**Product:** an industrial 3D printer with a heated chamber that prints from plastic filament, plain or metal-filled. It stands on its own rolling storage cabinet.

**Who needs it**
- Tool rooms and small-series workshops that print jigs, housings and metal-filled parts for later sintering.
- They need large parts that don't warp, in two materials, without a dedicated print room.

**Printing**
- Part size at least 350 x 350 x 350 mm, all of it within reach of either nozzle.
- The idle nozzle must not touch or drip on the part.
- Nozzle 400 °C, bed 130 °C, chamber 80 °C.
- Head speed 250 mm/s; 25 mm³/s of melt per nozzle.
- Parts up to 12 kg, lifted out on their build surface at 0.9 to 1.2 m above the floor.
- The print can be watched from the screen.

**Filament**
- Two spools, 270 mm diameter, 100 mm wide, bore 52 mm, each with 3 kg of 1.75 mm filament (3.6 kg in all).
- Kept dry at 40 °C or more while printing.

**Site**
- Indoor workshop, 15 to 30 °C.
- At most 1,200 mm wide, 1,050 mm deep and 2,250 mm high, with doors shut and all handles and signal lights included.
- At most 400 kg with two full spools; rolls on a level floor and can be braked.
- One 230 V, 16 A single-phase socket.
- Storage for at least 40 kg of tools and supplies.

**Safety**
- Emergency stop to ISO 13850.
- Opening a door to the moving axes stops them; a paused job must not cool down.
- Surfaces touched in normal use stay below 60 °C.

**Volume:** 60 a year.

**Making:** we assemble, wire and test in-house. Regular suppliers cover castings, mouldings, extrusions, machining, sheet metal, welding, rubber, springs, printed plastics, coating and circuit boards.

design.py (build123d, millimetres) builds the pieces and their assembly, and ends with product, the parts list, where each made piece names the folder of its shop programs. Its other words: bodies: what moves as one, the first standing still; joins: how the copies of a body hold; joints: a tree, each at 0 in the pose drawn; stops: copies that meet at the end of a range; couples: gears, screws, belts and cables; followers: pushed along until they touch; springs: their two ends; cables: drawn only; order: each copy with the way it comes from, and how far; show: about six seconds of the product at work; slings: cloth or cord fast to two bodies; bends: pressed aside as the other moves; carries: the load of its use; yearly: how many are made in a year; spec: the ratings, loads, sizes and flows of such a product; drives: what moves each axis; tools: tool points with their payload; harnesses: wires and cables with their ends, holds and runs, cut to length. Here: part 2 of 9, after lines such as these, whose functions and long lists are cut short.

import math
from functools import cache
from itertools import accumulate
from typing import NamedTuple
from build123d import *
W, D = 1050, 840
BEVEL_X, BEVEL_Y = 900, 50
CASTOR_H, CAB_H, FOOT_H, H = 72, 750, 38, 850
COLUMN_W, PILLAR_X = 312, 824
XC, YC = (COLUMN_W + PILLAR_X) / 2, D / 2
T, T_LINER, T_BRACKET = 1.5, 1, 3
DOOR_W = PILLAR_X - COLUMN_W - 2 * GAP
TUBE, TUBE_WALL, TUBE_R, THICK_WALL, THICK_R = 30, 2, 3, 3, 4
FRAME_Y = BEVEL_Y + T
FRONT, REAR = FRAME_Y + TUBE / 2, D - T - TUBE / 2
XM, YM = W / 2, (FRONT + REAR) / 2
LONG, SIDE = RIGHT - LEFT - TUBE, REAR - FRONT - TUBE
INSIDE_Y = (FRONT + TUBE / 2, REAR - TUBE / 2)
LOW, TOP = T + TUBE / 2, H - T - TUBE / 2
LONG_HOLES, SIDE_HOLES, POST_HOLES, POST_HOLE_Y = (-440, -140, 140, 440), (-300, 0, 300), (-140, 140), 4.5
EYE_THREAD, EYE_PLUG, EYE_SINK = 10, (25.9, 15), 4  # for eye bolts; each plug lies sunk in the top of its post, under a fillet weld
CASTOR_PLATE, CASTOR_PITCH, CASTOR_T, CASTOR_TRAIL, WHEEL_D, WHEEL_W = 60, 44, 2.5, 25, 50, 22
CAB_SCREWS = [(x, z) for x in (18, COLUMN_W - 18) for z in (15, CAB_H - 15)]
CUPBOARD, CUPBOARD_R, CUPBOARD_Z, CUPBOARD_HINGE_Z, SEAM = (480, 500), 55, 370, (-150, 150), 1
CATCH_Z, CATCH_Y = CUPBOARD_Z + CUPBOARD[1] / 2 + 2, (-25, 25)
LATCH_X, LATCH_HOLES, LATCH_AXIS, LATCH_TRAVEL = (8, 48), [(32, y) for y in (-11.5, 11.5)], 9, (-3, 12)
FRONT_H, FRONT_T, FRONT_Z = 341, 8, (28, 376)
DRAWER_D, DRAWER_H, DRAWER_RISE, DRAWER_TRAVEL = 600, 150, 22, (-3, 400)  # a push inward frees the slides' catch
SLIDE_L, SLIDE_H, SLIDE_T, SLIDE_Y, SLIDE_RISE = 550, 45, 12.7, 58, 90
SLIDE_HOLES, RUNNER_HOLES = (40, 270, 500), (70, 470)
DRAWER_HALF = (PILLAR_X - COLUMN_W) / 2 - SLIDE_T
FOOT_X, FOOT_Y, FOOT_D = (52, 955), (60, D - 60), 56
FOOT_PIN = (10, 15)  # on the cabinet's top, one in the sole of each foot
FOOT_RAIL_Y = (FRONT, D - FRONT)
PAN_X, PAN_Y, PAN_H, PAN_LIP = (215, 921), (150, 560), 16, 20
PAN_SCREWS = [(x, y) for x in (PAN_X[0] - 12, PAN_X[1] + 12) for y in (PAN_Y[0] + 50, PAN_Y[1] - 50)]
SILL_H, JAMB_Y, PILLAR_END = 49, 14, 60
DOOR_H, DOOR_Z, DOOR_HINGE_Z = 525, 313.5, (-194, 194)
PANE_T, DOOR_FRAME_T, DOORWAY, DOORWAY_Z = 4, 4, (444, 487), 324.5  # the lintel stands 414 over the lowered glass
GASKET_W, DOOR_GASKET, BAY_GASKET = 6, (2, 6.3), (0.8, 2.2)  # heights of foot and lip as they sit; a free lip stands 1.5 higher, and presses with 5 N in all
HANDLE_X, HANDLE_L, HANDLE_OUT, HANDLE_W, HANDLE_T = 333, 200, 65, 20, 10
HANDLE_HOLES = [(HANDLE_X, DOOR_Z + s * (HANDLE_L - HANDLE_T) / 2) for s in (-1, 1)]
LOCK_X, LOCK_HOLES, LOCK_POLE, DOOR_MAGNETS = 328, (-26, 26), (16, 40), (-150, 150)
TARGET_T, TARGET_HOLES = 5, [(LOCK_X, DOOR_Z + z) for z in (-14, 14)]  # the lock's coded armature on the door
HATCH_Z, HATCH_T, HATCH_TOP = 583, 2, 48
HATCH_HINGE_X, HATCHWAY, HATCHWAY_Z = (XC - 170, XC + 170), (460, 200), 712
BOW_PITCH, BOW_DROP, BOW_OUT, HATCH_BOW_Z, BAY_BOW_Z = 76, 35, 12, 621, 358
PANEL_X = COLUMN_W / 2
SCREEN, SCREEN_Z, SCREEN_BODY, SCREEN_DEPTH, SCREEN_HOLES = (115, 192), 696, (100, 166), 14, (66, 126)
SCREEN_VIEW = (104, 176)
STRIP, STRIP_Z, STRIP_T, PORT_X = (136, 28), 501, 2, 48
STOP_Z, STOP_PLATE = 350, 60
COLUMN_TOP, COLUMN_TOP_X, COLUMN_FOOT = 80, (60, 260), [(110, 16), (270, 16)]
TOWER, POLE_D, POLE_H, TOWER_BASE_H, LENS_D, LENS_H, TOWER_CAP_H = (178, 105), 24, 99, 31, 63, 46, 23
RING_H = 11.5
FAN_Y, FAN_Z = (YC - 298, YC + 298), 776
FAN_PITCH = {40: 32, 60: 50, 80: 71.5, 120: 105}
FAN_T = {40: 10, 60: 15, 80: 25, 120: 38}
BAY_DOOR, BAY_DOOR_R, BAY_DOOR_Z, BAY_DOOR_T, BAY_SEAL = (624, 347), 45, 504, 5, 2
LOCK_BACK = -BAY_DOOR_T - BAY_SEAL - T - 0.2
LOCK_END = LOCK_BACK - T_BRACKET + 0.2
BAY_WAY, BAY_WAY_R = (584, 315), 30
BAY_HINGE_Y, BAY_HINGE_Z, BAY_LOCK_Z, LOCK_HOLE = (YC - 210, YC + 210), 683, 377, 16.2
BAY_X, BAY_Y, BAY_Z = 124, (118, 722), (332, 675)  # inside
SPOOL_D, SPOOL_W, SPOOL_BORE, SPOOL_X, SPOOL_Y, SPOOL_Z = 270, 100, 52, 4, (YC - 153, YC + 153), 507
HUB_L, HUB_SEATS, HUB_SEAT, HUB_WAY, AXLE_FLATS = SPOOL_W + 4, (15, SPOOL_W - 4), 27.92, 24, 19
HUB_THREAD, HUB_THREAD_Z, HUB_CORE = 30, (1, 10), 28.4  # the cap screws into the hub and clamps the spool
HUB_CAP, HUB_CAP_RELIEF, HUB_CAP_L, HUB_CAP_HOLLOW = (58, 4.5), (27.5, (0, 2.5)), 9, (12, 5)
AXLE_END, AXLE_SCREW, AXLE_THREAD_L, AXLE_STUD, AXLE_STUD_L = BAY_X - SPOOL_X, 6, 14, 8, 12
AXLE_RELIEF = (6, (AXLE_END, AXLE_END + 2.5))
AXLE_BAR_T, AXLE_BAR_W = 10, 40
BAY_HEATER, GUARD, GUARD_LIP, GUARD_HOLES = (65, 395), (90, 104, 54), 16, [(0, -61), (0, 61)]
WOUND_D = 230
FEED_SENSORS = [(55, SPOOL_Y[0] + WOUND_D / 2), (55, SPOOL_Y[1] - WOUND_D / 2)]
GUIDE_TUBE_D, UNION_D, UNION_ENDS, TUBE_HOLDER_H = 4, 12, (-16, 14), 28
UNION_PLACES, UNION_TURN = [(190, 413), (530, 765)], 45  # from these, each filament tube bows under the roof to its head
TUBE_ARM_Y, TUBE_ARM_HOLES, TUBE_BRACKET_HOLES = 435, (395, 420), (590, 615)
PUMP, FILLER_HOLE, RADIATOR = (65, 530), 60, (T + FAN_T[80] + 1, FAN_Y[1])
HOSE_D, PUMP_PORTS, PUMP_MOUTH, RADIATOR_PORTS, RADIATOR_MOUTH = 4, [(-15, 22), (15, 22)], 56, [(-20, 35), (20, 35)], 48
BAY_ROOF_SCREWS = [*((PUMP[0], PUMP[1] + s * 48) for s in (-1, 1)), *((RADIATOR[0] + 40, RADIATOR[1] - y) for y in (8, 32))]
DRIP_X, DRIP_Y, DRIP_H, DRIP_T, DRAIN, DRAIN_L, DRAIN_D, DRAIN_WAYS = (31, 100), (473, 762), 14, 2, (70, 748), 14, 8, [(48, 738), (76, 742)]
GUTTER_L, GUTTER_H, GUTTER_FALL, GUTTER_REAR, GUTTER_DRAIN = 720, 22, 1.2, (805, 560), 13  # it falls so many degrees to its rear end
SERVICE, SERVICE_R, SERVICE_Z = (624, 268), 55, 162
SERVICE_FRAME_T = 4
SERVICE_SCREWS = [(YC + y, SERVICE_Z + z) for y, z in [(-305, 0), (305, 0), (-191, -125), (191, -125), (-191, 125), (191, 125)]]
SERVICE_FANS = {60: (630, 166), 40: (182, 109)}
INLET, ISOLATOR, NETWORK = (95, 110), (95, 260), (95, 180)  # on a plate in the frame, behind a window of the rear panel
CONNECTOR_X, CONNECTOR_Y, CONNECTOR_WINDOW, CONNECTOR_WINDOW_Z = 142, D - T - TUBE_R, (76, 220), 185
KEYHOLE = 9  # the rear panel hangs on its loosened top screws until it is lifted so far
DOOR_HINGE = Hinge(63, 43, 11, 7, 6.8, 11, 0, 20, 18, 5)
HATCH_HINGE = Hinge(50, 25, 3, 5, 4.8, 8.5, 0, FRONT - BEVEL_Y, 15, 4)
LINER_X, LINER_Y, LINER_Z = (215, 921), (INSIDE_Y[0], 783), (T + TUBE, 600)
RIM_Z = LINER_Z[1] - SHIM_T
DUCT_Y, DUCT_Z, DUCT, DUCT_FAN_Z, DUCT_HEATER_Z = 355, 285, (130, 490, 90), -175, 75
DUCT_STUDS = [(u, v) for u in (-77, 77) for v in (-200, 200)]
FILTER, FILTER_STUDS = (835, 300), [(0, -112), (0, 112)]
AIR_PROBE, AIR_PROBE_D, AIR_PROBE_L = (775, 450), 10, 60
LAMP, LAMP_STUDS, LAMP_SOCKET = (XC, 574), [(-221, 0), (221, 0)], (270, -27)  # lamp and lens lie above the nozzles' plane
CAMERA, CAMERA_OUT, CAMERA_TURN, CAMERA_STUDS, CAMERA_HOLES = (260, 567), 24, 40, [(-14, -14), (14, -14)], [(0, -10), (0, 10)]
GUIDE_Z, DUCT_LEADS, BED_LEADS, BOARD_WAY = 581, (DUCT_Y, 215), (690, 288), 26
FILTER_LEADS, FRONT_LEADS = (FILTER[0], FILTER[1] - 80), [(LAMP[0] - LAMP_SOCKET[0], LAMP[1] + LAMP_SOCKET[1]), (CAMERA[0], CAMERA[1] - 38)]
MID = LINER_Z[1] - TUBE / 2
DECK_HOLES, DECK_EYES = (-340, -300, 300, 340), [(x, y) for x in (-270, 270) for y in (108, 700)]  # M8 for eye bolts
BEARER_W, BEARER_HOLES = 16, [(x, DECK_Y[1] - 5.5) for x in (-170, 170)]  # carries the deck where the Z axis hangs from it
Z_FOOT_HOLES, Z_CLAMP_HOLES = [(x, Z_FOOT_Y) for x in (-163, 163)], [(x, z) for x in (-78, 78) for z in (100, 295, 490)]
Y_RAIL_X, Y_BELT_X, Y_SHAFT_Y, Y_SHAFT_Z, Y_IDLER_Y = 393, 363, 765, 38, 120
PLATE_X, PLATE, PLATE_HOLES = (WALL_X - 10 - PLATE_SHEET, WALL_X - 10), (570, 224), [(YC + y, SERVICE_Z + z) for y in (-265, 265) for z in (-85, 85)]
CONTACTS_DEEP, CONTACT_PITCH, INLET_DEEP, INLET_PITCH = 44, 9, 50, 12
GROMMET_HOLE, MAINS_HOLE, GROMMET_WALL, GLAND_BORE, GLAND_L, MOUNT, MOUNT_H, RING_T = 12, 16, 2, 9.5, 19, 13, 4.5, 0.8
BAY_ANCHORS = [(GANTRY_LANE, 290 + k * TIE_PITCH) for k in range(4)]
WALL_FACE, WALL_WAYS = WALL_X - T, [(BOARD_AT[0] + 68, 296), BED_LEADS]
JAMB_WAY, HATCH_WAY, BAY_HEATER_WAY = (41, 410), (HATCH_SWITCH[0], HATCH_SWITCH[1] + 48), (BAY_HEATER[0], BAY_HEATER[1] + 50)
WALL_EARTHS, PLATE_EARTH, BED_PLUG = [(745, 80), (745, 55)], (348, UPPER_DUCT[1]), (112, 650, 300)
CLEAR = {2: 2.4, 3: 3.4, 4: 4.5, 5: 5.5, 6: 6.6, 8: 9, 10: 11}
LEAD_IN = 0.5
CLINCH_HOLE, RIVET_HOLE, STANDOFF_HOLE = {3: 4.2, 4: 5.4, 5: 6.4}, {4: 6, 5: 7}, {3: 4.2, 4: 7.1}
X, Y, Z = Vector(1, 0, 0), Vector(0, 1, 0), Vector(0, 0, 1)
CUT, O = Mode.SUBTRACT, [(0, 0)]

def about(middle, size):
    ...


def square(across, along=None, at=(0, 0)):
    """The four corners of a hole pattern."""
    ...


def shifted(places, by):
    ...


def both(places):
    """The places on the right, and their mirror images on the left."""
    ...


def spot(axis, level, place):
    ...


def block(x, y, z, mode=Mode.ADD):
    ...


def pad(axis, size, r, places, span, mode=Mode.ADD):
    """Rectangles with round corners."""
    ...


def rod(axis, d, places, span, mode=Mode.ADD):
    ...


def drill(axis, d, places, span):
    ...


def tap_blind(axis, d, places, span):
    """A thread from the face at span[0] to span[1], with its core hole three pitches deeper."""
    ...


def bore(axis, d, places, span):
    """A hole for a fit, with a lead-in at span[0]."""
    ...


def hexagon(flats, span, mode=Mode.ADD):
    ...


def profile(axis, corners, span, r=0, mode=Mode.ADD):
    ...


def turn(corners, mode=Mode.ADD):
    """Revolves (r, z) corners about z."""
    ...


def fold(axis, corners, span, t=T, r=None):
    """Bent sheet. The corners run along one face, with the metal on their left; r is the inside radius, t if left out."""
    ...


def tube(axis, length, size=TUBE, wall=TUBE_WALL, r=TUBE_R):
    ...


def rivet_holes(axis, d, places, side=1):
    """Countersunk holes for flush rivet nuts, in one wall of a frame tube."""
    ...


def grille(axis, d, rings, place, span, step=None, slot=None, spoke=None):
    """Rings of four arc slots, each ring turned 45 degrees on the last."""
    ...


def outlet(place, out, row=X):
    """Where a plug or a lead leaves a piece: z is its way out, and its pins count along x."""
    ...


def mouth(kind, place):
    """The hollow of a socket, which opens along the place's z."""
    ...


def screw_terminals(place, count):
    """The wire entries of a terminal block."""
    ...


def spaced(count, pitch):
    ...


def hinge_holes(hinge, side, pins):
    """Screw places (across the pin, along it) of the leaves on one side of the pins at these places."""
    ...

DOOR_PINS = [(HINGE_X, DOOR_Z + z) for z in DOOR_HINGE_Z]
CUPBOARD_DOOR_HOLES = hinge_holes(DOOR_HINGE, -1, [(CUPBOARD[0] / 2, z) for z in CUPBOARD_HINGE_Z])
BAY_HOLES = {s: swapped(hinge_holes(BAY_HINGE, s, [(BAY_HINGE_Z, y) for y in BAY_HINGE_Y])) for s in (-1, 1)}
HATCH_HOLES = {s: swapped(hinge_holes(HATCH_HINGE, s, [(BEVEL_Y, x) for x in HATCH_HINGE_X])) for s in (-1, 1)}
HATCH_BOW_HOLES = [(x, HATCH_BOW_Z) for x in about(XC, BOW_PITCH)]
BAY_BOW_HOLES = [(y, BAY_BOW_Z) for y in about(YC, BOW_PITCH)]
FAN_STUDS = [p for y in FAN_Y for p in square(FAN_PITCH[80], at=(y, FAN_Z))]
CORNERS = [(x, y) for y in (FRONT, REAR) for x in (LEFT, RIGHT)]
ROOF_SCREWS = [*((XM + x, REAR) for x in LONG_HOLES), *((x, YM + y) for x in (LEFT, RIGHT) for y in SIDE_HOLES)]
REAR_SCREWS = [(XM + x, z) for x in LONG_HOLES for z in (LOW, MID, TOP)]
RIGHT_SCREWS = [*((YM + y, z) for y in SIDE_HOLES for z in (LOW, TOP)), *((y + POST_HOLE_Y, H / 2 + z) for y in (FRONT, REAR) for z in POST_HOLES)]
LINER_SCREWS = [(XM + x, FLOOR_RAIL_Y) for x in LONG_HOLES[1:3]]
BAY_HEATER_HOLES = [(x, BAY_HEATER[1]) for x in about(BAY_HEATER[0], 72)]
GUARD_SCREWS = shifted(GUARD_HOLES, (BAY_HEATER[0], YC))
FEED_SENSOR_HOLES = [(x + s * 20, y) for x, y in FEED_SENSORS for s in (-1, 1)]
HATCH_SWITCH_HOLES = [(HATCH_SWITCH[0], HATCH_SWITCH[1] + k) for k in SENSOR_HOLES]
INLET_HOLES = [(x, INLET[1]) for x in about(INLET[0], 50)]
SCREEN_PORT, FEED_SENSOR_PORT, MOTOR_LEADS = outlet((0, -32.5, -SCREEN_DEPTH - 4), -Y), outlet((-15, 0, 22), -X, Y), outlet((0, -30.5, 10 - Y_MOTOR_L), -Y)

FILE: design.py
def make_catch_strip():
    with BuildPart() as strip:
        fold("y", [(0, 28), (0, 0), (LATCH_X[1] + 2, 0)], about(0, 120), T_BRACKET)
        drill("z", 3, [p for y in CATCH_Y for p in shifted(LATCH_HOLES, (0, y))], (0, T_BRACKET))
    return strip.part


@cache
def make_push_latch():
    """Its seat is z = 0, and the shut door lies at x = 0."""
    with BuildPart() as latch:
        block(LATCH_X, about(0, 15), (0, 16))
        pad("z", (28, 30), 3, [(LATCH_HOLES[0][0], 0)], (0, 2.5))
        drill("x", 9.1, [(0, LATCH_AXIS)], (LATCH_X[0], LATCH_X[1] - 15))
        drill("z", CLEAR[3], LATCH_HOLES, (0, 2.5))
    return latch.part


@cache
def make_latch_plunger():
    with BuildPart() as plunger:
        pad("x", (14, 10), 1.5, [(0, LATCH_AXIS)], (0, 4))
        rod("x", 9, [(0, LATCH_AXIS)], (4, LATCH_X[1] - 15 + LATCH_TRAVEL[0]))
    return plunger.part


def make_cabinet_column():
    with BuildPart() as column:
        block((0, COLUMN_W), (0, T), (0, CAB_H))
        drill("y", CLEAR[4], CAB_SCREWS, (0, T))
    return column.part


@cache
def make_cupboard_door():
    with BuildPart() as door:
        pad("x", tuple(v - 2 * SEAM for v in CUPBOARD), CUPBOARD_R - SEAM, O, (0, T))
        block((0, T), (-CUPBOARD[0], SEAM), about(0, CUPBOARD[1]), CUT)
        drill("x", CLEAR[5], CUPBOARD_DOOR_HOLES, (0, T))
    return door.part


@cache
def make_drawer():
    back, top = FRONT_T + DRAWER_D, DRAWER_RISE + DRAWER_H
    with BuildPart() as drawer:
        fold("y", [(-DRAWER_HALF, top), (-DRAWER_HALF, DRAWER_RISE), (DRAWER_HALF, DRAWER_RISE), (DRAWER_HALF, top)], (FRONT_T + 2 * T, back - 2 * T))
        fold("x", [(FRONT_T, top), (FRONT_T, DRAWER_RISE), (back, DRAWER_RISE), (back, top)], about(0, 2 * DRAWER_HALF - 4 * T))
        drill("x", CLEAR[4], [(SLIDE_Y + y, SLIDE_RISE) for y in RUNNER_HOLES], about(0, 2 * DRAWER_HALF))
    return drawer.part


@cache
def make_drawer_angle():
    with BuildPart() as angle:  # spot welded inside each corner
        fold("z", [(0, 20), (0, 0), (20, 0)], about(DRAWER_RISE + DRAWER_H / 2, DRAWER_H - 10))
    return angle.part


@cache
def make_drawer_front():
    with BuildPart() as front:
        pad("y", (DOOR_W, FRONT_H), 2, [(0, FRONT_H / 2)], (0, FRONT_T))
    return front.part


@cache
def make_slide():
    """Outer member of a drawer slide; its seat is x = 0."""
    with BuildPart() as slide:
        block((0, 10), (0, SLIDE_L), about(0, SLIDE_H))
        block((1.5, 10), (0, SLIDE_L - 2), about(0, SLIDE_H - 12), CUT)
        drill("x", CLEAR[4], [(y, 0) for y in SLIDE_HOLES], (0, 1.5))
    return slide.part


@cache
def make_runner():
    with BuildPart() as runner:
        block((5, SLIDE_T), (0, SLIDE_L - 2 + DRAWER_TRAVEL[0]), about(0, SLIDE_H - 12.2))
        drill("x", 9, [(y, 0) for y in SLIDE_HOLES], (5, SLIDE_T))
        drill("x", 4, [(y, 0) for y in RUNNER_HOLES], (5, SLIDE_T))
    return runner.part


@cache
def make_castor_plate():
    with BuildPart() as plate:
        pad("z", (CASTOR_PLATE, CASTOR_PLATE), 6, O, (-CASTOR_T, 0))
        rod("z", 40, O, (-8, -CASTOR_T))
        drill("z", CLEAR[6], square(CASTOR_PITCH), (-CASTOR_T, 0))
        drill("z", 10.1, O, (-8, -2))
    return plate.part


@cache
def make_castor_fork():
    axle = (-CASTOR_TRAIL, WHEEL_D / 2 - CASTOR_H)
    with BuildPart() as fork:
        rod("z", 38, O, (-12, -8.05))
        rod("z", 10, O, (-8.05, -2.05))
        for x in ((-WHEEL_W / 2 - 3, -WHEEL_W / 2 - 0.5), (WHEEL_W / 2 + 0.5, WHEEL_W / 2 + 3)):
            profile("x", [(12, -11), (-12, -11), (axle[0] - 6, axle[1] + 4), (axle[0] + 6, axle[1] - 4)], x)
            rod("x", 15, [axle], x)
        rod("x", 6, [axle], about(0, WHEEL_W + 9))
        cheek = WHEEL_W / 2 + 3  # the side brake's treadle rocks on the axle
        profile("x", shifted([(-5, -5), (5, -5), (14, 10), (-14, 10)], axle), (cheek, cheek + 1.5))
        block((cheek, cheek + 6), about(axle[0], 28), about(axle[1] + 10, 2))
    return fork.part


@cache
def make_castor_wheel():
    with BuildPart() as wheel:
        rod("x", WHEEL_D, O, about(0, WHEEL_W))
        fillet(wheel.edges().filter_by(GeomType.CIRCLE), 3)
        drill("x", 6.1, O, about(0, WHEEL_W))
    return wheel.part


# ---- Printer frame
@cache
def make_post():
    with BuildPart() as post:
        tube("z", H - 2 * T)
        rivet_holes("x", 4, [(POST_HOLE_Y, z) for z in POST_HOLES])
    return post.part


def make_eye_plug():
    size, thick = EYE_PLUG
    with BuildPart() as plug:
        pad("z", (size, size), 2, O, (-thick, 0))
        drill("z", EYE_THREAD, O, (-thick, 0))
    return plug.part


@cache
def make_long_rail():
    with BuildPart() as rail:
        tube("x", LONG)
        for axis in "yz":
            rivet_holes(axis, 4, [(x, 0) for x in LONG_HOLES])
        rivet_holes("y", 4, [(x - XM, 0) for x in TUBE_BRACKET_HOLES], -1)
    return rail.part


@cache
def make_side_rail():
    with BuildPart() as rail:
        tube("y", SIDE)
        rivet_holes("x", 4, [(y, 0) for y in SIDE_HOLES])
        rivet_holes("z", 4, [(0, y) for y in SIDE_HOLES])
        rivet_holes("x", 4, [(YM - y, 0) for y in TUBE_ARM_HOLES], -1)
    return rail.part


def make_head_rail():
    with BuildPart() as rail:
        tube("x", LONG)
        rivet_holes("z", 4, [(x - XM, 0) for x in (*COLUMN_TOP_X, *(x for x, y in HATCH_HOLES[1]))])
    return rail.part


@cache
def make_foot_rail():
    """Drawn as the front one; the rear one lies upside down, and takes the Z foot."""
    with BuildPart() as rail:
        tube("x", LONG, wall=THICK_WALL, r=THICK_R)
        drill("z", 10.5, [(x - XM, FOOT_Y[0] - FRONT) for x in FOOT_X], about(0, TUBE))
        rivet_holes("z", 5, [(XC + x - XM, FOOT_RAIL_Y[1] - y) for x, y in Z_FOOT_HOLES], -1)
    return rail.part


@cache
def make_deck_rail():
    with BuildPart() as rail:
        tube("y", SIDE, wall=THICK_WALL, r=THICK_R)
        rivet_holes("z", 5, [(0, y) for y in DECK_HOLES])
    return rail.part


def make_deck_bearer():
    with BuildPart() as bearer:
        block(about(0, 2 * Y_RAIL_X - TUBE), (INSIDE_Y[1] - BEARER_W, INSIDE_Y[1]), (-TUBE, 0))
        tap_blind("z", 5, BEARER_HOLES, (0, -16))
    return bearer.part


# ---- Printer skins
def make_floor():
    with BuildPart() as floor:
        profile("z", [(0, 2 * T), (COLUMN_W, 2 * T), (COLUMN_W, 0), (BEVEL_X, 0), (W, BEVEL_Y), (W, D), (0, D)], (0, T))
        drill("z", 18, [(x, y) for x in FOOT_X for y in FOOT_Y], (0, T))  # the feet bear on the rails
        drill("z", CLINCH_HOLE[4], PAN_SCREWS + COLUMN_FOOT, (0, T))
        drill("z", MAINS_HOLE, DRAIN_WAYS, (0, T))
    return floor.part


def make_left_skin():
    with BuildPart() as skin:
        block((0, T), (T, D), (T, H - T))
        fillet(skin.edges().filter_by(Axis.X).group_by(Axis.Y)[0].sort_by(Axis.Z)[-1], 2)
        pad("x", BAY_WAY, BAY_WAY_R, [(YC, BAY_DOOR_Z)], (0, T), CUT)
        pad("x", SERVICE, SERVICE_R, [(YC, SERVICE_Z)], (0, T), CUT)
        for y in FAN_Y:
            grille("x", 80, 3, (y, FAN_Z), (0, T))
        drill("x", 4, FAN_STUDS, (0, T))
        drill("x", CLEAR[5], BAY_HOLES[1], (0, T))
    return skin.part


def make_service_frame():
    low, high = LINER_Z[0], SERVICE_Z + SERVICE[1] / 2 + 12
    with BuildPart() as frame:
        pad("x", (SERVICE[0] + 24, high - low), 5, [(YC, (low + high) / 2)], (0, SERVICE_FRAME_T))
        pad("x", (SERVICE[0] - 40, SERVICE[1] - 36), 40, [(YC, SERVICE_Z)], (0, SERVICE_FRAME_T), CUT)
        drill("x", 4, SERVICE_SCREWS, (0, SERVICE_FRAME_T))
    return frame.part


def make_service_panel():
    with BuildPart() as panel:
        pad("x", tuple(v - 2 * SEAM for v in SERVICE), SERVICE_R - SEAM, [(YC, SERVICE_Z)], (0, T))
        drill("x", CLEAR[4], SERVICE_SCREWS, (0, T))
        for (size, place), d, hole in zip(SERVICE_FANS.items(), (48, 32), (CLEAR[3], 3)):  # the small fan sits on flush studs
            grille("x", d, 2, place, (0, T))
            drill("x", hole, square(FAN_PITCH[size], at=place), (0, T))
    return panel.part


def make_spool_bay():
    low, high = BAY_Z[0] - T, BAY_Z[1] + T
    with BuildPart() as bay:
        fold("y", [(T, low), (BAY_X + T, low), (BAY_X + T, high), (T, high)], BAY_Y)
        drill("x", CLEAR[AXLE_STUD], [(y, SPOOL_Z) for y in SPOOL_Y], (BAY_X, BAY_X + T))
        drill("z", 6, FEED_SENSORS, (BAY_Z[1], high))
        drill("z", CLINCH_HOLE[3], FEED_SENSOR_HOLES, (BAY_Z[1], high))
        drill("z", CLINCH_HOLE[4], BAY_ROOF_SCREWS, (BAY_Z[1], high))
        drill("z", CLINCH_HOLE[4], BAY_HEATER_HOLES + GUARD_SCREWS, (low, BAY_Z[0]))
        drill("z", 16.2, [BAY_HEATER_WAY], (low, BAY_Z[0]))  # gland M16
        drill("z", CLINCH_HOLE[3], BAY_ANCHORS, (low, BAY_Z[0]))
    return bay.part


@cache
def make_bay_end():
    with BuildPart() as end:
        block((T, BAY_X + T), about(0, T), (BAY_Z[0] - T, BAY_Z[1] + T))
        fillet(end.edges().filter_by(Axis.Y).group_by(Axis.X)[-1], 2 * T)
    return end.part


def make_axle_bar():
    with BuildPart() as bar:
        block((0, AXLE_BAR_T), BAY_Y, about(0, AXLE_BAR_W))
        drill("x", AXLE_STUD, [(y, 0) for y in SPOOL_Y], (0, AXLE_BAR_T))
    return bar.part


def make_electrics_wall():
    with BuildPart() as wall:
        fold("y", [(-20, LINER_Z[0]), (0, LINER_Z[0]), (0, RIM_Z)], INSIDE_Y)
        drill("x", STANDOFF_HOLE[4], PLATE_HOLES, (-T, 0))
        drill("x", MAINS_HOLE, WALL_WAYS, (-T, 0))
        drill("x", 4, WALL_EARTHS, (-T, 0))
    return wall.part


GUTTER_X = (BAY_X + T, WALL_FACE)
GUTTER_WAY = (sum(GUTTER_X) / 2, -GUTTER_DRAIN)


def make_gutter():
    """Roofs the electrics under the deck's edge, where the coolant hoses run; nothing passes through it. Its rear end is y = 0."""
    left, right = GUTTER_X
    with BuildPart() as gutter:
        fold("y", [(left, GUTTER_H), (left, 0), (right, 0), (right, GUTTER_H)], (-GUTTER_L, 0))
        drill("z", MAINS_HOLE, [GUTTER_WAY], (0, T))
    return gutter.part


def make_gutter_end():
    with BuildPart() as end:
        block(GUTTER_X, (0, T), (0, GUTTER_H))
        fillet(end.edges().filter_by(Axis.Y).group_by(Axis.Z)[0], 2 * T)
    return end.part


def make_pillar():
    with BuildPart() as pillar:
        fold("z", [(PILLAR_X, FRAME_Y), (PILLAR_X, 0), (BEVEL_X, 0), (W, BEVEL_Y), (W, PILLAR_END)], (T, H - T))
        drill("y", CLEAR[5], hinge_holes(DOOR_HINGE, 1, DOOR_PINS), (0, T))
    return pillar.part


def make_jamb():
    face = (JAMB_Y, JAMB_Y + T)
    with BuildPart() as jamb:
        fold("z", [(COLUMN_W, FRAME_Y), (COLUMN_W, JAMB_Y), (PILLAR_X, JAMB_Y)], (T, H - 4))
        pad("y", DOORWAY, 0, [(XC, DOORWAY_Z)], face, CUT)
        pad("y", HATCHWAY, 10, [(XC, HATCHWAY_Z)], face, CUT)
        pad("y", tuple(v + 0.6 for v in LOCK_POLE), 2, [(LOCK_X, DOOR_Z)], face, CUT)
        drill("y", CLEAR[4], [(LOCK_X, DOOR_Z + z) for z in LOCK_HOLES], face)
        drill("y", CLEAR[3], HATCH_SWITCH_HOLES, face)
        drill("y", GROMMET_HOLE, [HATCH_WAY], face)
        drill("x", GROMMET_HOLE, [JAMB_WAY], (COLUMN_W, COLUMN_W + T))
    return jamb.part


@cache
def make_reveal():
    """Half the lining of the doorway."""
    x, z = DOORWAY[0] / 2 + T, DOORWAY[1] / 2 + T
    with BuildPart() as reveal:
        fold("y", [(-x, z - T), (-x, -z), (x, -z)], (JAMB_Y + T, LINER_Y[0]))
    return reveal.part


def make_sill():
    with BuildPart() as sill:
        fold("x", [(JAMB_Y, SILL_H), (0, SILL_H), (0, T)], (COLUMN_W, PILLAR_X))
    return sill.part


def make_pan():
    with BuildPart() as pan:
        fold("y", [(PAN_X[0] - PAN_LIP, -T), (PAN_X[0], -T), (PAN_X[0], -PAN_H), (PAN_X[1], -PAN_H), (PAN_X[1], -T), (PAN_X[1] + PAN_LIP, -T)],
             (PAN_Y[0] + 2 * T, PAN_Y[1] - 2 * T))
        fold("x", [(PAN_Y[0], 0), (PAN_Y[0], -PAN_H), (PAN_Y[1], -PAN_H), (PAN_Y[1], 0)], (PAN_X[0] + 2 * T, PAN_X[1] - 2 * T))
        drill("z", CLEAR[4], PAN_SCREWS, (-T, 0))
    return pan.part


def make_column():
    with BuildPart() as column:
        fold("x", [(COLUMN_TOP, H), (0, H), (0, -T), (25, -T)], (0, COLUMN_W - 2 * T))
        fold("z", [(0, 0), (COLUMN_W, 0), (COLUMN_W, 30)], (T, H - 2 * T))
        pad("y", tuple(v + 1 for v in SCREEN_BODY), 2, [(PANEL_X, SCREEN_Z)], (0, T), CUT)
        drill("y", 16.2, [(x, STRIP_Z) for x in about(PANEL_X, 2 * PORT_X)], (0, T))  # 16 hole
        drill("y", 22.5, [(PANEL_X, STOP_Z)], (0, T))  # 22 hole
        pad("y", (3.2, 4), 0, [(PANEL_X, STOP_Z + 10.85)], (0, T), CUT)
        drill("z", CLEAR[4], [(x, FRONT) for x in COLUMN_TOP_X], (H - T, H))
        drill("z", CLEAR[4], COLUMN_FOOT, (-T, 0))
        drill("z", CLEAR[EYE_THREAD], CORNERS[:1], (H - T, H))
    return column.part


def make_roof():
    edge = COLUMN_TOP + 0.5
    with BuildPart() as roof:
        profile("z", [(0, edge), (COLUMN_W, edge), (COLUMN_W, FRAME_Y), (PILLAR_X, FRAME_Y), (PILLAR_X, 0), (BEVEL_X, 0), (W, BEVEL_Y), (W, D), (0, D)], (0, T))
        drill("z", CLEAR[4], ROOF_SCREWS + HATCH_HOLES[1], (0, T))
        drill("z", 22.5, [TOWER], (0, T))
        drill("z", CLEAR[EYE_THREAD], CORNERS[1:], (0, T))
        drill("z", FILLER_HOLE, [PUMP], (0, T))  # over the coolant tank's cap
    return roof.part


def make_right_panel():
    with BuildPart() as panel:
        block((0, T), (PILLAR_END + 0.5, D), (T, H - T))
        drill("x", CLEAR[4], RIGHT_SCREWS, (0, T))
        pad("x", (5, 80), 2, [(YM + 15 * k, 720) for k in range(-10, 11)], (0, T), CUT)  # air for the loft
    return panel.part


def make_rear_panel():
    with BuildPart() as panel:
        block((T, W - T), (0, T), (T, H - T))
        drill("y", CLEAR[4], REAR_SCREWS, (0, T))
        pad("y", (CLEAR[4], KEYHOLE), 0, [(XM + x, TOP - KEYHOLE / 2) for x in LONG_HOLES], (0, T), CUT)
        drill("y", KEYHOLE, [(XM + x, TOP - KEYHOLE) for x in LONG_HOLES], (0, T))
        pad("y", CONNECTOR_WINDOW, 8, [(INLET[0], CONNECTOR_WINDOW_Z)], (0, T), CUT)
        pad("y", (5, 80), 2, [(XC + 15 * k, 720) for k in range(-10, 11)], (0, T), CUT)
    return panel.part


def make_connector_plate():
    face = (CONNECTOR_Y - T, CONNECTOR_Y)
    with BuildPart() as plate:
        fold("z", [(CONNECTOR_X, CONNECTOR_Y - 15), (CONNECTOR_X, CONNECTOR_Y), (T + TUBE, CONNECTOR_Y)], (LINER_Z[0], MID - TUBE / 2))
        pad("y", (41, 29), 2, [INLET], face, CUT)
        drill("y", CLINCH_HOLE[3], INLET_HOLES, face)
        drill("y", 22.5, [ISOLATOR, NETWORK], face)
        pad("y", (3.2, 4), 0, shifted([ISOLATOR], (0, 10.85)), face, CUT)  # 22 hole
    return plate.part


@cache
def make_foot():
    with BuildPart() as foot:
        turn([(0, -FOOT_H), (FOOT_D / 2, -FOOT_H), (FOOT_D / 2, 6 - FOOT_H), (7, -2), (7, T), (5, T), (5, 44), (0, 44)])
        bore("z", FOOT_PIN[0] + 3, O, (-FOOT_H, FOOT_PIN[1] + 3 - FOOT_H))
    return foot.part


def make_foot_pin():
    with BuildPart() as pin:
        rod("z", FOOT_PIN[0], O, (0, FOOT_PIN[1]))
        chamfer(pin.edges().sort_by(Axis.Z)[-1], 2)
    return pin.part


# ---- Doors and their fittings
@cache
def make_leaf(hinge, fixed):
    """The pin lies along z and the seat is y = 0; the fixed leaf points to +x."""
    side, seat = (1, 0) if fixed else (-1, -hinge.step)
    root, third = side * (hinge.knuckle + 0.3), hinge.length / 6
    holes = hinge_holes(hinge, side, O)
    with BuildPart() as leaf:
        block((root, side * hinge.leaf), (-hinge.thick, seat), about(0, hinge.length))
        fillet(leaf.edges().filter_by(Axis.Y).group_by(Axis.X)[-1 if fixed else 0], 5)
        if hinge.heel > hinge.thick:
            block((root, root + side * 3), (-hinge.heel, seat), about(0, hinge.length))
        for span in [(-3 * third, -third - 0.1), (third + 0.1, 3 * third)] if fixed else [(-third, third)]:
            block((0, root), (-hinge.thick, seat), span)
            rod("z", 2 * hinge.knuckle, [(0, -hinge.pin)], span)
        if fixed:
            rod("z", 5, [(0, -hinge.pin)], about(0, hinge.length))
        else:
            drill("z", 5.1, [(0, -hinge.pin)], about(0, hinge.length))
        if hinge is HATCH_HINGE:
            drill("y", CLEAR[hinge.screw], holes, (-hinge.thick, 0))
        else:
            drill("y", hinge.screw, holes, (1 - hinge.thick, seat))
    return leaf.part


def make_door_glass():
    with BuildPart() as glass:
        pad("y", (DOOR_W, DOOR_H), 2, [(XC, DOOR_Z)], (0, PANE_T))
        drill("y", 8, hinge_holes(DOOR_HINGE, -1, DOOR_PINS) + HANDLE_HOLES, (0, PANE_T))
    return glass.part


def make_door_frame():
    with BuildPart() as frame:
        pad("y", (DOOR_W, DOOR_H), 2, [(XC, DOOR_Z)], (0, DOOR_FRAME_T))
        pad("y", tuple(v - 36 for v in DOORWAY), 10, [(XC, DOORWAY_Z)], (0, DOOR_FRAME_T), CUT)
        drill("y", CLEAR[5], hinge_holes(DOOR_HINGE, -1, DOOR_PINS) + HANDLE_HOLES, (0, DOOR_FRAME_T))
        drill("y", 3, TARGET_HOLES, (0, DOOR_FRAME_T))
    return frame.part


def make_inner_pane():
    with BuildPart() as pane:
        pad("y", tuple(v - 12 for v in DOORWAY), 5, O, (0, PANE_T))
    return pane.part


def make_lip_seal(way, r, heights):
    """It lies on z = 0 round an opening, and its lip leans outward."""
    foot, lip = heights
    section = [(0, 0), (GASKET_W, 0), (GASKET_W, foot), (1.8, foot), (GASKET_W, lip - 0.5), (GASKET_W - 0.3, lip), (0, foot)]
    with BuildSketch() as opening:
        RectangleRounded(*way, r)
    with BuildPart() as seal:
        with BuildSketch(Plane.XZ):
            Polygon(*shifted(section, (way[0] / 2, 0)), align=None)
        sweep(path=opening.wire())
    return seal.part


def make_door_handle():
    with BuildPart() as handle:
        fold("x", [(0, HANDLE_L / 2), (-HANDLE_OUT, HANDLE_L / 2), (-HANDLE_OUT, -HANDLE_L / 2), (0, -HANDLE_L / 2)], about(0, HANDLE_W), HANDLE_T)
        sides = handle.faces().filter_by(Axis.X)
        fillet([e for e in sides.edges() if e.center().Y < -1], 3)
        drill("y", 5, [(0, z - DOOR_Z) for x, z in HANDLE_HOLES], (-12, 0))
    return handle.part


LOCK_PORT = outlet((0, 18, 33), Z)


def make_door_lock():
    with BuildPart() as lock:  # its seat on the back of the jamb is y = 0
        pad("y", (20, 66), 2, O, (0, 26))
        pad("y", LOCK_POLE, 2, O, (PANE_T + DOOR_FRAME_T + TARGET_T - JAMB_Y - T, 0))
        drill("y", 4, [(0, z) for z in LOCK_HOLES], (0, 9))
        mouth("JST PH 6", LOCK_PORT)
    return lock.part


def make_lock_target():
    with BuildPart() as target:  # its seat on the door's frame is y = 0
        pad("y", LOCK_POLE, 2, [(LOCK_X, DOOR_Z)], (0, TARGET_T))
        with Locations(*(outlet(spot("y", TARGET_T, place), Y) for place in TARGET_HOLES)):
            CounterSinkHole(CLEAR[3] / 2, HEADS["ISO10642"][3][0] / 2, counter_sink_angle=90)
    return target.part


def make_hatch():
    with BuildPart() as hatch:
        fold("x", [(HATCH_TOP, H), (0, H), (0, HATCH_Z), (JAMB_Y, HATCH_Z)], about(XC, DOOR_W), HATCH_T)
        drill("y", CLEAR[4], HATCH_BOW_HOLES, (0, HATCH_T))
        drill("z", CLINCH_HOLE[4], HATCH_HOLES[-1], (H - HATCH_T, H))
    return hatch.part


@cache
def make_bow_handle():
    half = BOW_PITCH / 2
    with BuildPart() as handle:
        with BuildLine():
            path = FilletPolyline((-half, -BOW_OUT, 0), (-half, -BOW_OUT, -BOW_DROP), (half, -BOW_OUT, -BOW_DROP), (half, -BOW_OUT, 0), radius=14)
        with BuildSketch(Plane(path @ 0, z_dir=path % 0)):
            Circle(3)
        sweep()
        rod("y", 9, both([(half, 0)]), (-BOW_OUT - 6, 0))
        fillet(handle.edges().group_by(Axis.Y)[0], 3)
        drill("y", 4, both([(half, 0)]), (-9, 0))
    return handle.part


def make_bay_door():
    with BuildPart() as door:
        pad("x", BAY_DOOR, BAY_DOOR_R, [(YC, BAY_DOOR_Z)], (-BAY_DOOR_T, 0))
        drill("x", CLEAR[5], BAY_HOLES[-1], (-BAY_DOOR_T, 0))
        drill("x", CLEAR[4], BAY_BOW_HOLES, (-BAY_DOOR_T, 0))
        drill("x", LOCK_HOLE, [(YC, BAY_LOCK_Z)], (-BAY_DOOR_T, 0))
    return door.part


# Panel devices: the seat on the panel is z = 0, and the front is +z.
def make_cam_lock():
    with BuildPart() as lock:
        turn([(5.05, LOCK_BACK + 0.1), (8, LOCK_BACK + 0.1), (8, 0), (11.5, 0), (11.5, 1.5), (9.5, 4), (5.05, 4)])
    return lock.part


def make_lock_plug():
    with BuildPart() as plug:
        rod("z", 10, O, (LOCK_BACK, 4))
        pad("z", (6.5, 6.5), 1, O, (LOCK_END, LOCK_BACK))
        block((-3.5, 3.5), (-0.8, 0.8), (1, 4), CUT)
        drill("z", 4, O, (LOCK_END, LOCK_BACK + 7))
    return plug.part


def make_lock_tongue():
    reach = BAY_LOCK_Z - (BAY_DOOR_Z - BAY_WAY[1] / 2) + 4
    with BuildPart() as tongue:
        fold("x", [(-24, -T_BRACKET - 4), (-11, -T_BRACKET), (10, -T_BRACKET)], (-10, reach), T_BRACKET)  # its ramp draws the door in
        pad("z", (6.7, 6.7), 0.5, O, (-T_BRACKET, 0), CUT)
    return tongue.part


@cache
def make_panel_nut(d):
    with BuildPart() as nut:
        hexagon(d + 4, (-3, 0))
        drill("z", d, O, (-3, 0))
    return nut.part


def make_screen():
    with BuildPart() as screen:
        pad("z", SCREEN, 6, O, (0, 1.5))
        pad("z", SCREEN_VIEW, 1, O, (1.2, 1.5), CUT)
        pad("z", SCREEN_BODY, 2, O, (-SCREEN_DEPTH, 0))
        pad("z", (56, 65), 0, O, (-SCREEN_DEPTH - 8, -SCREEN_DEPTH))  # its driver
        mouth("USB-C", SCREEN_PORT)
        drill("z", 3, square(*SCREEN_HOLES), (-SCREEN_DEPTH, 6 - SCREEN_DEPTH))
    return screen.part


@cache
def make_screen_bracket():
    half, low = SCREEN[0] / 2 + 4, -SCREEN_DEPTH - T
    with BuildPart() as bracket:  # its legs bear on the back of the column
        fold("y", [(-half, -T), (-half, low), (half, low), (half, -T)], about(0, 16))
        drill("z", CLEAR[3], both([(SCREEN_HOLES[0] / 2, 0)]), (low, -SCREEN_DEPTH))
    return bracket.part


def make_port_strip():
    with BuildPart() as strip:
        pad("z", STRIP, 3, O, (0, STRIP_T))
        drill("z", 16.2, both([(PORT_X, 0)]), (0, STRIP_T))
    return strip.part


def make_power_button():
    with BuildPart() as button:  # 16 device
        turn([(0, -30), (6.5, -30), (6.5, -14), (8, -14), (8, 0), (9.5, 0), (9.5, 1), (8.5, 2), (6.5, 2), (6.5, 1.4), (6, 1.4), (6, 2.2), (0, 2.2)])
    return button.part


def make_usb_socket():
    with BuildPart() as socket:  # USB-A
        turn([(0, -28), (8, -28), (8, 0), (9.5, 0), (9.5, 1), (0, 1)])
        block(about(0, 12.5), about(0, 5.1), (-9, 1), CUT)
        block(about(0, 11), (0.2, 2), (-9, 0.4))
    return socket.part


def make_stop_plate():
    with BuildPart() as plate:
        pad("z", (STOP_PLATE, STOP_PLATE), 3, O, (0, T))
        drill("z", 22.5, O, (0, T))
    return plate.part


def make_stop_body():
    with BuildPart() as body:  # 22 device
        turn([(0, -18), (11, -18), (11, 0), (21, 0), (21, 7), (17, 12), (13.05, 12), (13.05, 3), (0, 3)])
    return body.part


def make_stop_button():
    with BuildPart() as button:
        turn([(0, 7), (13, 7), (13, 21), (20, 23), (20, 33), (0, 35)])
        fillet(button.edges().filter_by(GeomType.CIRCLE).sort_by(Axis.Z)[-1], 2.5)
    return button.part


@cache
def make_contact_block():
    with BuildPart() as contacts:  # screws onto the barrel of a 22 device
        pad("z", (30, 42), 2, O, (-CONTACTS_DEEP, 0))
        drill("z", 4.5, [(0, y) for y in spaced(4, CONTACT_PITCH)], (-CONTACTS_DEEP, 10 - CONTACTS_DEEP))
        drill("z", 22, O, (-18, 0))
    return contacts.part


def make_isolator():
    with BuildPart() as body:
        pad("z", (48, 48), 4, O, (0, 6))
        rod("z", 22, O, (-16, 0))
        block(about(0, 3), (10, 12.6), (0.1 - T, 0))  # its key lies in the panel's notch
        drill("z", 8.1, O, (-6, 6))
    return body.part


def make_isolator_knob():
    with BuildPart() as knob:
        rod("z", 8, O, (-5.95, 6.05))
        rod("z", 36, O, (6.05, 12))
        pad("z", (10, 40), 3, O, (12, 26))
    return knob.part

def make_inlet():
    with BuildPart() as inlet:  # C20
        pad("z", (60, 34), 5, O, (0, 3))
        pad("z", (40, 28), 2, O, (-INLET_DEEP, 0))
        pad("z", (6.3, 0.8), 0, [(x, 0) for x in spaced(3, INLET_PITCH)], (-INLET_DEEP - 8, -INLET_DEEP))
        pad("z", (32.5, 24.5), 3, O, (-17, 3), CUT)
        pad("z", (5, 2), 0, [(-6.5, -4), (6.5, -4), (0, 4)], (-17, -2))
        drill("z", CLEAR[3], shifted(INLET_HOLES, (-INLET[0], -INLET[1])), (0, 3))
    return inlet.part


def make_network_socket():
    with BuildPart() as socket:  # RJ45
        turn([(0, -30), (11, -30), (11, 0), (14, 0), (14, 3), (0, 3)])
        mouth("RJ45", Pos(0, 0, 3))
        mouth("RJ45", outlet((0, 0, -30), -Z))
    return socket.part


def make_tower_base():
    top = POLE_H + TOWER_BASE_H
    with BuildPart() as base:
        turn([(8, -10), (11, -10), (11, 0), (22, 0), (22, 4), (POLE_D / 2, 10), (POLE_D / 2, POLE_H), (29, POLE_H), (31, POLE_H + 3), (31, top - 14),
              (34, top - 13), (34, top), (8, top)])
        rod("z", 16, O, (0, 8))
        rod("z", 12, O, (-10, 0))  # M12 socket
    return base.part


@cache
def make_tower_lens():
    with BuildPart() as lens:
        turn([(LENS_D / 2 - 2, 0), (LENS_D / 2, 0), (LENS_D / 2, LENS_H), (LENS_D / 2 - 2, LENS_H)])
    return lens.part


@cache
def make_tower_ring():
    with BuildPart() as ring:
        turn([(8, 0), (LENS_D / 2 + 0.5, 0), (LENS_D / 2 + 0.5, RING_H), (8, RING_H)])
    return ring.part


def make_tower_cap():
    with BuildPart() as cap:
        turn([(0, 0), (32.5, 0), (34, 3), (34, TOWER_CAP_H), (0, TOWER_CAP_H)])
        fillet(cap.edges().filter_by(GeomType.CIRCLE).sort_by(Axis.Z)[-1], 4)
    return cap.part


@cache
def make_fan(size):
    thick = FAN_T[size]
    with BuildPart() as fan:
        pad("z", (size, size), size / 16, O, (0, thick))
        drill("z", size - 4, O, (0, thick))
        rod("z", 0.4 * size, O, (1, thick))
        with PolarLocations(0.34 * size, 7), Locations((0, 0, thick / 2)):
            Box(0.31 * size - 3, 0.8 * thick, 1, rotation=(45, 0, 0))
        pad("z", (size - 2, 3), 0, O, (thick - 1, thick))
        drill("z", CLEAR[4 if size > 60 else 3], square(FAN_PITCH[size]), (0, thick))
        if size == 120:  # tabs 2.8 for line, neutral and earth
            pad("y", (2.8, 0.5), 0, [(x, thick / 2) for x in spaced(3, CONTACT_PITCH)], (size / 2, size / 2 + 6))
    return fan.part


# ---- Spool bay. Round pieces lie along z, which counts from the spool's outer flange.
@cache
def make_spool():
    r, wound, bore = SPOOL_D / 2, WOUND_D / 2, SPOOL_BORE / 2
    with BuildPart() as spool:
        turn([(bore, 0), (r, 0), (r, 4), (wound, 4), (wound, SPOOL_W - 4), (r, SPOOL_W - 4), (r, SPOOL_W), (bore, SPOOL_W)])
    return spool.part


@cache
def make_spool_hub():
    r, seat, c, (mouth_z, deep) = SPOOL_BORE / 2 - 0.2, HUB_SEAT / 2, LEAD_IN, HUB_THREAD_Z
    with BuildPart() as hub:
        turn([(seat, mouth_z), (r - 2, mouth_z), (r, mouth_z + 2), (r, SPOOL_W), (35, SPOOL_W), (35, HUB_L), (seat + c, HUB_L), (seat, HUB_L - c), (seat, HUB_SEATS[1]),
              (HUB_WAY / 2, HUB_SEATS[1]), (HUB_WAY / 2, HUB_SEATS[0] + 8), (seat, HUB_SEATS[0] + 8)])  # housing seats 6001; their shoulders hold the hub
        turn([(0, mouth_z), (HUB_CORE / 2, mouth_z), (HUB_CORE / 2, HUB_SEATS[0] - 1), (seat, HUB_SEATS[0]), (0, HUB_SEATS[0])], CUT)
        drill("z", HUB_THREAD, O, (mouth_z, deep))
    return hub.part


def make_hub_spacer():
    return make_sleeve(16, 13, HUB_SEATS[1] - HUB_SEATS[0] - 8)


@cache
def make_hub_cap():
    (across, thick), neck, start, r = HUB_CAP, HUB_CAP_RELIEF[0] / 2, HUB_CAP_RELIEF[1][1], HUB_THREAD / 2
    with BuildPart() as cap:  # its rim is knurled
        turn([(0, -thick), (across / 2, -thick), (across / 2, 0), (neck, 0), (neck, start), (r, start), (r, HUB_CAP_L - 1), (r - 1, HUB_CAP_L), (0, HUB_CAP_L)])
        drill("z", HUB_CAP_HOLLOW[0], O, (HUB_CAP_HOLLOW[1], HUB_CAP_L))  # room for the hub's screw
    return cap.part


@cache
def make_spool_axle():
    r, tip, end = 11.98 / 2, HUB_SEATS[0] + 0.5, AXLE_END
    neck, start, stud, last = AXLE_RELIEF[0] / 2, AXLE_RELIEF[1][1], AXLE_STUD / 2, AXLE_END + AXLE_STUD_L
    with BuildPart() as axle:  # its screw clamps the inner rings and the spacer
        turn([(0, tip), (r - LEAD_IN, tip), (r, tip + LEAD_IN), (r, HUB_L), (8, HUB_L), (8, HUB_L + 2), (11, HUB_L + 2), (11, end), (neck, end), (neck, start),
              (stud, start), (stud, last - 1), (stud - 1, last), (0, last)])
        for s in (-1, 1):
            block((s * AXLE_FLATS / 2, s * 12), (-12, 12), (HUB_L + 2, end), CUT)
        tap_blind("z", AXLE_SCREW, O, (tip, tip + AXLE_THREAD_L))
    return axle.part


BAY_HEATER_PORT = outlet((0, 22, 22), Y)


def make_bay_heater():
    with BuildPart() as heater:
        pad("z", (84, 44), 3, O, (0, 2))
        pad("z", (60, 44), 3, O, (2, 48))
        pad("z", (50, 3), 0, [(0, y) for y in range(-15, 16, 6)], (44, 48), CUT)
        drill("z", CLEAR[4], both([(36, 0)]), (0, 2))
        screw_terminals(BAY_HEATER_PORT, 5)
    return heater.part


def make_heater_guard():
    """Covers the bay heater, its terminals and its gland."""
    w, l, high, t = GUARD[0] / 2, GUARD[1] / 2, GUARD[2], T_LINER
    vents = [BAY_HEATER[1] - YC + y for y in spaced(5, 7)]
    with BuildPart() as guard:
        fold("x", [(l + GUARD_LIP, t), (l, t), (l, high), (-l, high), (-l, t), (-l - GUARD_LIP, t)], about(0, GUARD[0] - 4 * t), t)
        fold("y", [(w, 0), (w, high), (-w, high), (-w, 0)], about(0, GUARD[1] - 4 * t), t)
        pad("z", (56, 3.5), 1.5, [(0, y) for y in vents], (high - t, high), CUT)
        pad("x", (3.5, 26), 1.5, [(y, 24) for y in vents], about(0, GUARD[0]), CUT)
        drill("z", CLEAR[4], GUARD_HOLES, (0, t))
    return guard.part


@cache
def make_feed_sensor():
    with BuildPart() as sensor:
        pad("z", (50, 24), 3, O, (0, 3))
        pad("z", (30, 24), 3, O, (3, 40))
        rod("z", 10, O, (40, 50))
        rod("z", 5.8, O, (-5, 0))  # leads the strand through the bay's roof
        drill("z", 2.2, O, (-5, 50))
        drill("z", 4, O, (36, 50))  # push-in 4
        mouth("JST XH 4", FEED_SENSOR_PORT)
        drill("z", CLEAR[3], both([(20, 0)]), (0, 3))
    return sensor.part


UNIONS = [Pos(*place, TOP) * Rot(0, 0, s * UNION_TURN) * Rot(0, 90, 0) for place, s in zip(UNION_PLACES, (1, -1))]


def make_tube_union():
    (back, front), r = UNION_ENDS, UNION_D / 2
    with BuildPart() as union:  # its seat is z = 0
        turn([(1.1, back), (r - 1.5, back), (r - 1.5, back + 3), (r, back + 3), (r, front - 3), (r - 1.5, front - 3), (r - 1.5, front), (1.1, front)])
        hexagon(UNION_D + 3, (0, 4))
        drill("z", 2.2, O, UNION_ENDS)
        for span in ((back, back + 13), (front - 13, front)):
            drill("z", GUIDE_TUBE_D, O, span)  # push-in 4
    return union.part


def on_union_seat(k, y):
    """The place at this y on the upright face that a union sits on."""
    u, v = UNION_PLACES[k]
    return u + (v - y) * math.tan(math.radians((1, -1)[k] * UNION_TURN)), y


def make_tube_arm():
    rail = T + TUBE
    with BuildPart() as arm:
        fold("z", [on_union_seat(0, UNION_PLACES[0][1] - 10), on_union_seat(0, TUBE_ARM_Y), (rail, TUBE_ARM_Y), (rail, TUBE_ARM_HOLES[0] - 8)], about(TOP, TUBE_HOLDER_H), T_BRACKET)
        drill("x", CLEAR[4], [(y, TOP) for y in TUBE_ARM_HOLES], (rail, rail + T_BRACKET))
        with Locations(UNIONS[0]):
            Hole(UNION_D / 2 + 0.15, T_BRACKET)
    return arm.part


def make_tube_bracket():
    rail = INSIDE_Y[1]
    with BuildPart() as bracket:
        fold("z", [on_union_seat(1, UNION_PLACES[1][1] - 10), on_union_seat(1, rail - T_BRACKET), (TUBE_BRACKET_HOLES[1] + 8, rail - T_BRACKET)], about(TOP, TUBE_HOLDER_H), T_BRACKET)
        drill("y", CLEAR[4], [(x, TOP) for x in TUBE_BRACKET_HOLES], (rail - T_BRACKET, rail))
        with Locations(UNIONS[1]):
            Hole(UNION_D / 2 + 0.15, T_BRACKET)
    return bracket.part


PUMP_PLUG = outlet((-30, 0, 25), -X, Y)


def make_pump():
    with BuildPart() as pump:
        pad("z", (60, 108), 5, O, (0, 3))
        pad("z", (60, 80), 5, O, (3, 40))
        rod("z", 58, O, (40, 130))
        rod("z", 30, O, (130, 162))  # the filler neck ends just under the roof
        rod("y", 10, PUMP_PORTS, (40, PUMP_MOUTH))
        drill("y", HOSE_D, PUMP_PORTS, (PUMP_MOUTH - 14, PUMP_MOUTH))  # push-in 4
        drill("z", CLEAR[4], [(0, -48), (0, 48)], (0, 3))
        mouth("JST XH 4", PUMP_PLUG)
    return pump.part


def make_radiator():
    top = FAN_Z + 40 - BAY_Z[1] - T - DRIP_T
    with BuildPart() as radiator:
        block((6, 32), about(0, 80), (0, top))
        pad("x", (5, 74), 0, [(8 * k, top - 40) for k in range(-4, 5)], (6, 32), CUT)
        block((32, 48), (-40, 0), (0, 2))
        rod("x", 10, RADIATOR_PORTS, (32, RADIATOR_MOUTH))
        drill("x", HOSE_D, RADIATOR_PORTS, (RADIATOR_MOUTH - 14, RADIATOR_MOUTH))  # push-in 4
        drill("x", 3, RADIATOR_PORTS, (17, RADIATOR_MOUTH))
        low, high = RADIATOR_PORTS[0][1] - 4, top - 1
        for y, z in (((-38, -1), (low, low + 8)), ((1, 38), (low, low + 8)), ((-38, 38), (high - 1.5, high))):  # two tanks below and one above, joined by flat tubes
            block((8, 30), y, z, CUT)
        pad("z", (22, 1.6), 0, [(19, y) for y in spaced(8, 8)], (low, high), CUT)
        drill("z", CLEAR[4], shifted(BAY_ROOF_SCREWS[2:], (-RADIATOR[0], -RADIATOR[1])), (0, 2))
    return radiator.part


def make_drip_tray():
    """Lies under tank, pump, radiator and their joints, whose screws are set in sealant."""
    size, middle = (DRIP_X[1] - DRIP_X[0], DRIP_Y[1] - DRIP_Y[0]), [(sum(DRIP_X) / 2, sum(DRIP_Y) / 2)]
    with BuildPart() as tray:
        pad("z", size, 1 + DRIP_T, middle, (0, DRIP_H))
        pad("z", tuple(v - 2 * DRIP_T for v in size), 1, middle, (DRIP_T, DRIP_H), CUT)
        rod("z", DRAIN_D - 1, [DRAIN], (-DRAIN_L, 0))
        drill("z", DRAIN_D - 3.5, [DRAIN], (-DRAIN_L, DRIP_T))
        drill("z", CLEAR[4], BAY_ROOF_SCREWS, (0, DRIP_T))
    return tray.part


# ---- Chamber
def make_liner_wall():
    (left, right), (front, back) = LINER_X, LINER_Y
    with BuildPart() as wall:
        fold("z", [(right, front + T_LINER), (right, back), (left, back), (left, front + T_LINER)], (LINER_Z[0] + T_LINER, RIM_Z), T_LINER)
        drill("x", 4, shifted(DUCT_STUDS, (DUCT_Y, DUCT_Z)), LINER_X)
        drill("x", MAINS_HOLE, [DUCT_LEADS], LINER_X)
        drill("x", 16.2, [BED_LEADS], (left, left + T_LINER))  # gland M16
        drill("y", 4, shifted(FILTER_STUDS, FILTER), (back - T_LINER, back))
        drill("y", GROMMET_HOLE, [FILTER_LEADS], (back - T_LINER, back))
        drill("y", AIR_PROBE_D + 0.3, [AIR_PROBE], (back - T_LINER, back))
    return wall.part


def make_liner_floor():
    with BuildPart() as floor:
        block(LINER_X, LINER_Y, (0, T_LINER))
        drill("z", CLEAR[4], LINER_SCREWS, (0, T_LINER))
        drill("z", CLEAR[5], shifted(Z_FOOT_HOLES, (XC, 0)), (0, T_LINER))
    return floor.part


def make_liner_front():
    with BuildPart() as front:
        block(LINER_X, (0, T_LINER), (LINER_Z[0] + T_LINER, RIM_Z))
        pad("y", DOORWAY, 0, [(XC, DOORWAY_Z)], (0, T_LINER), CUT)
        drill("y", 4, shifted(LAMP_STUDS, LAMP) + shifted(CAMERA_STUDS, CAMERA), (0, T_LINER))
        for d, place in zip((GROMMET_HOLE, MAINS_HOLE), FRONT_LEADS):
            drill("y", d, [place], (0, T_LINER))
    return front.part
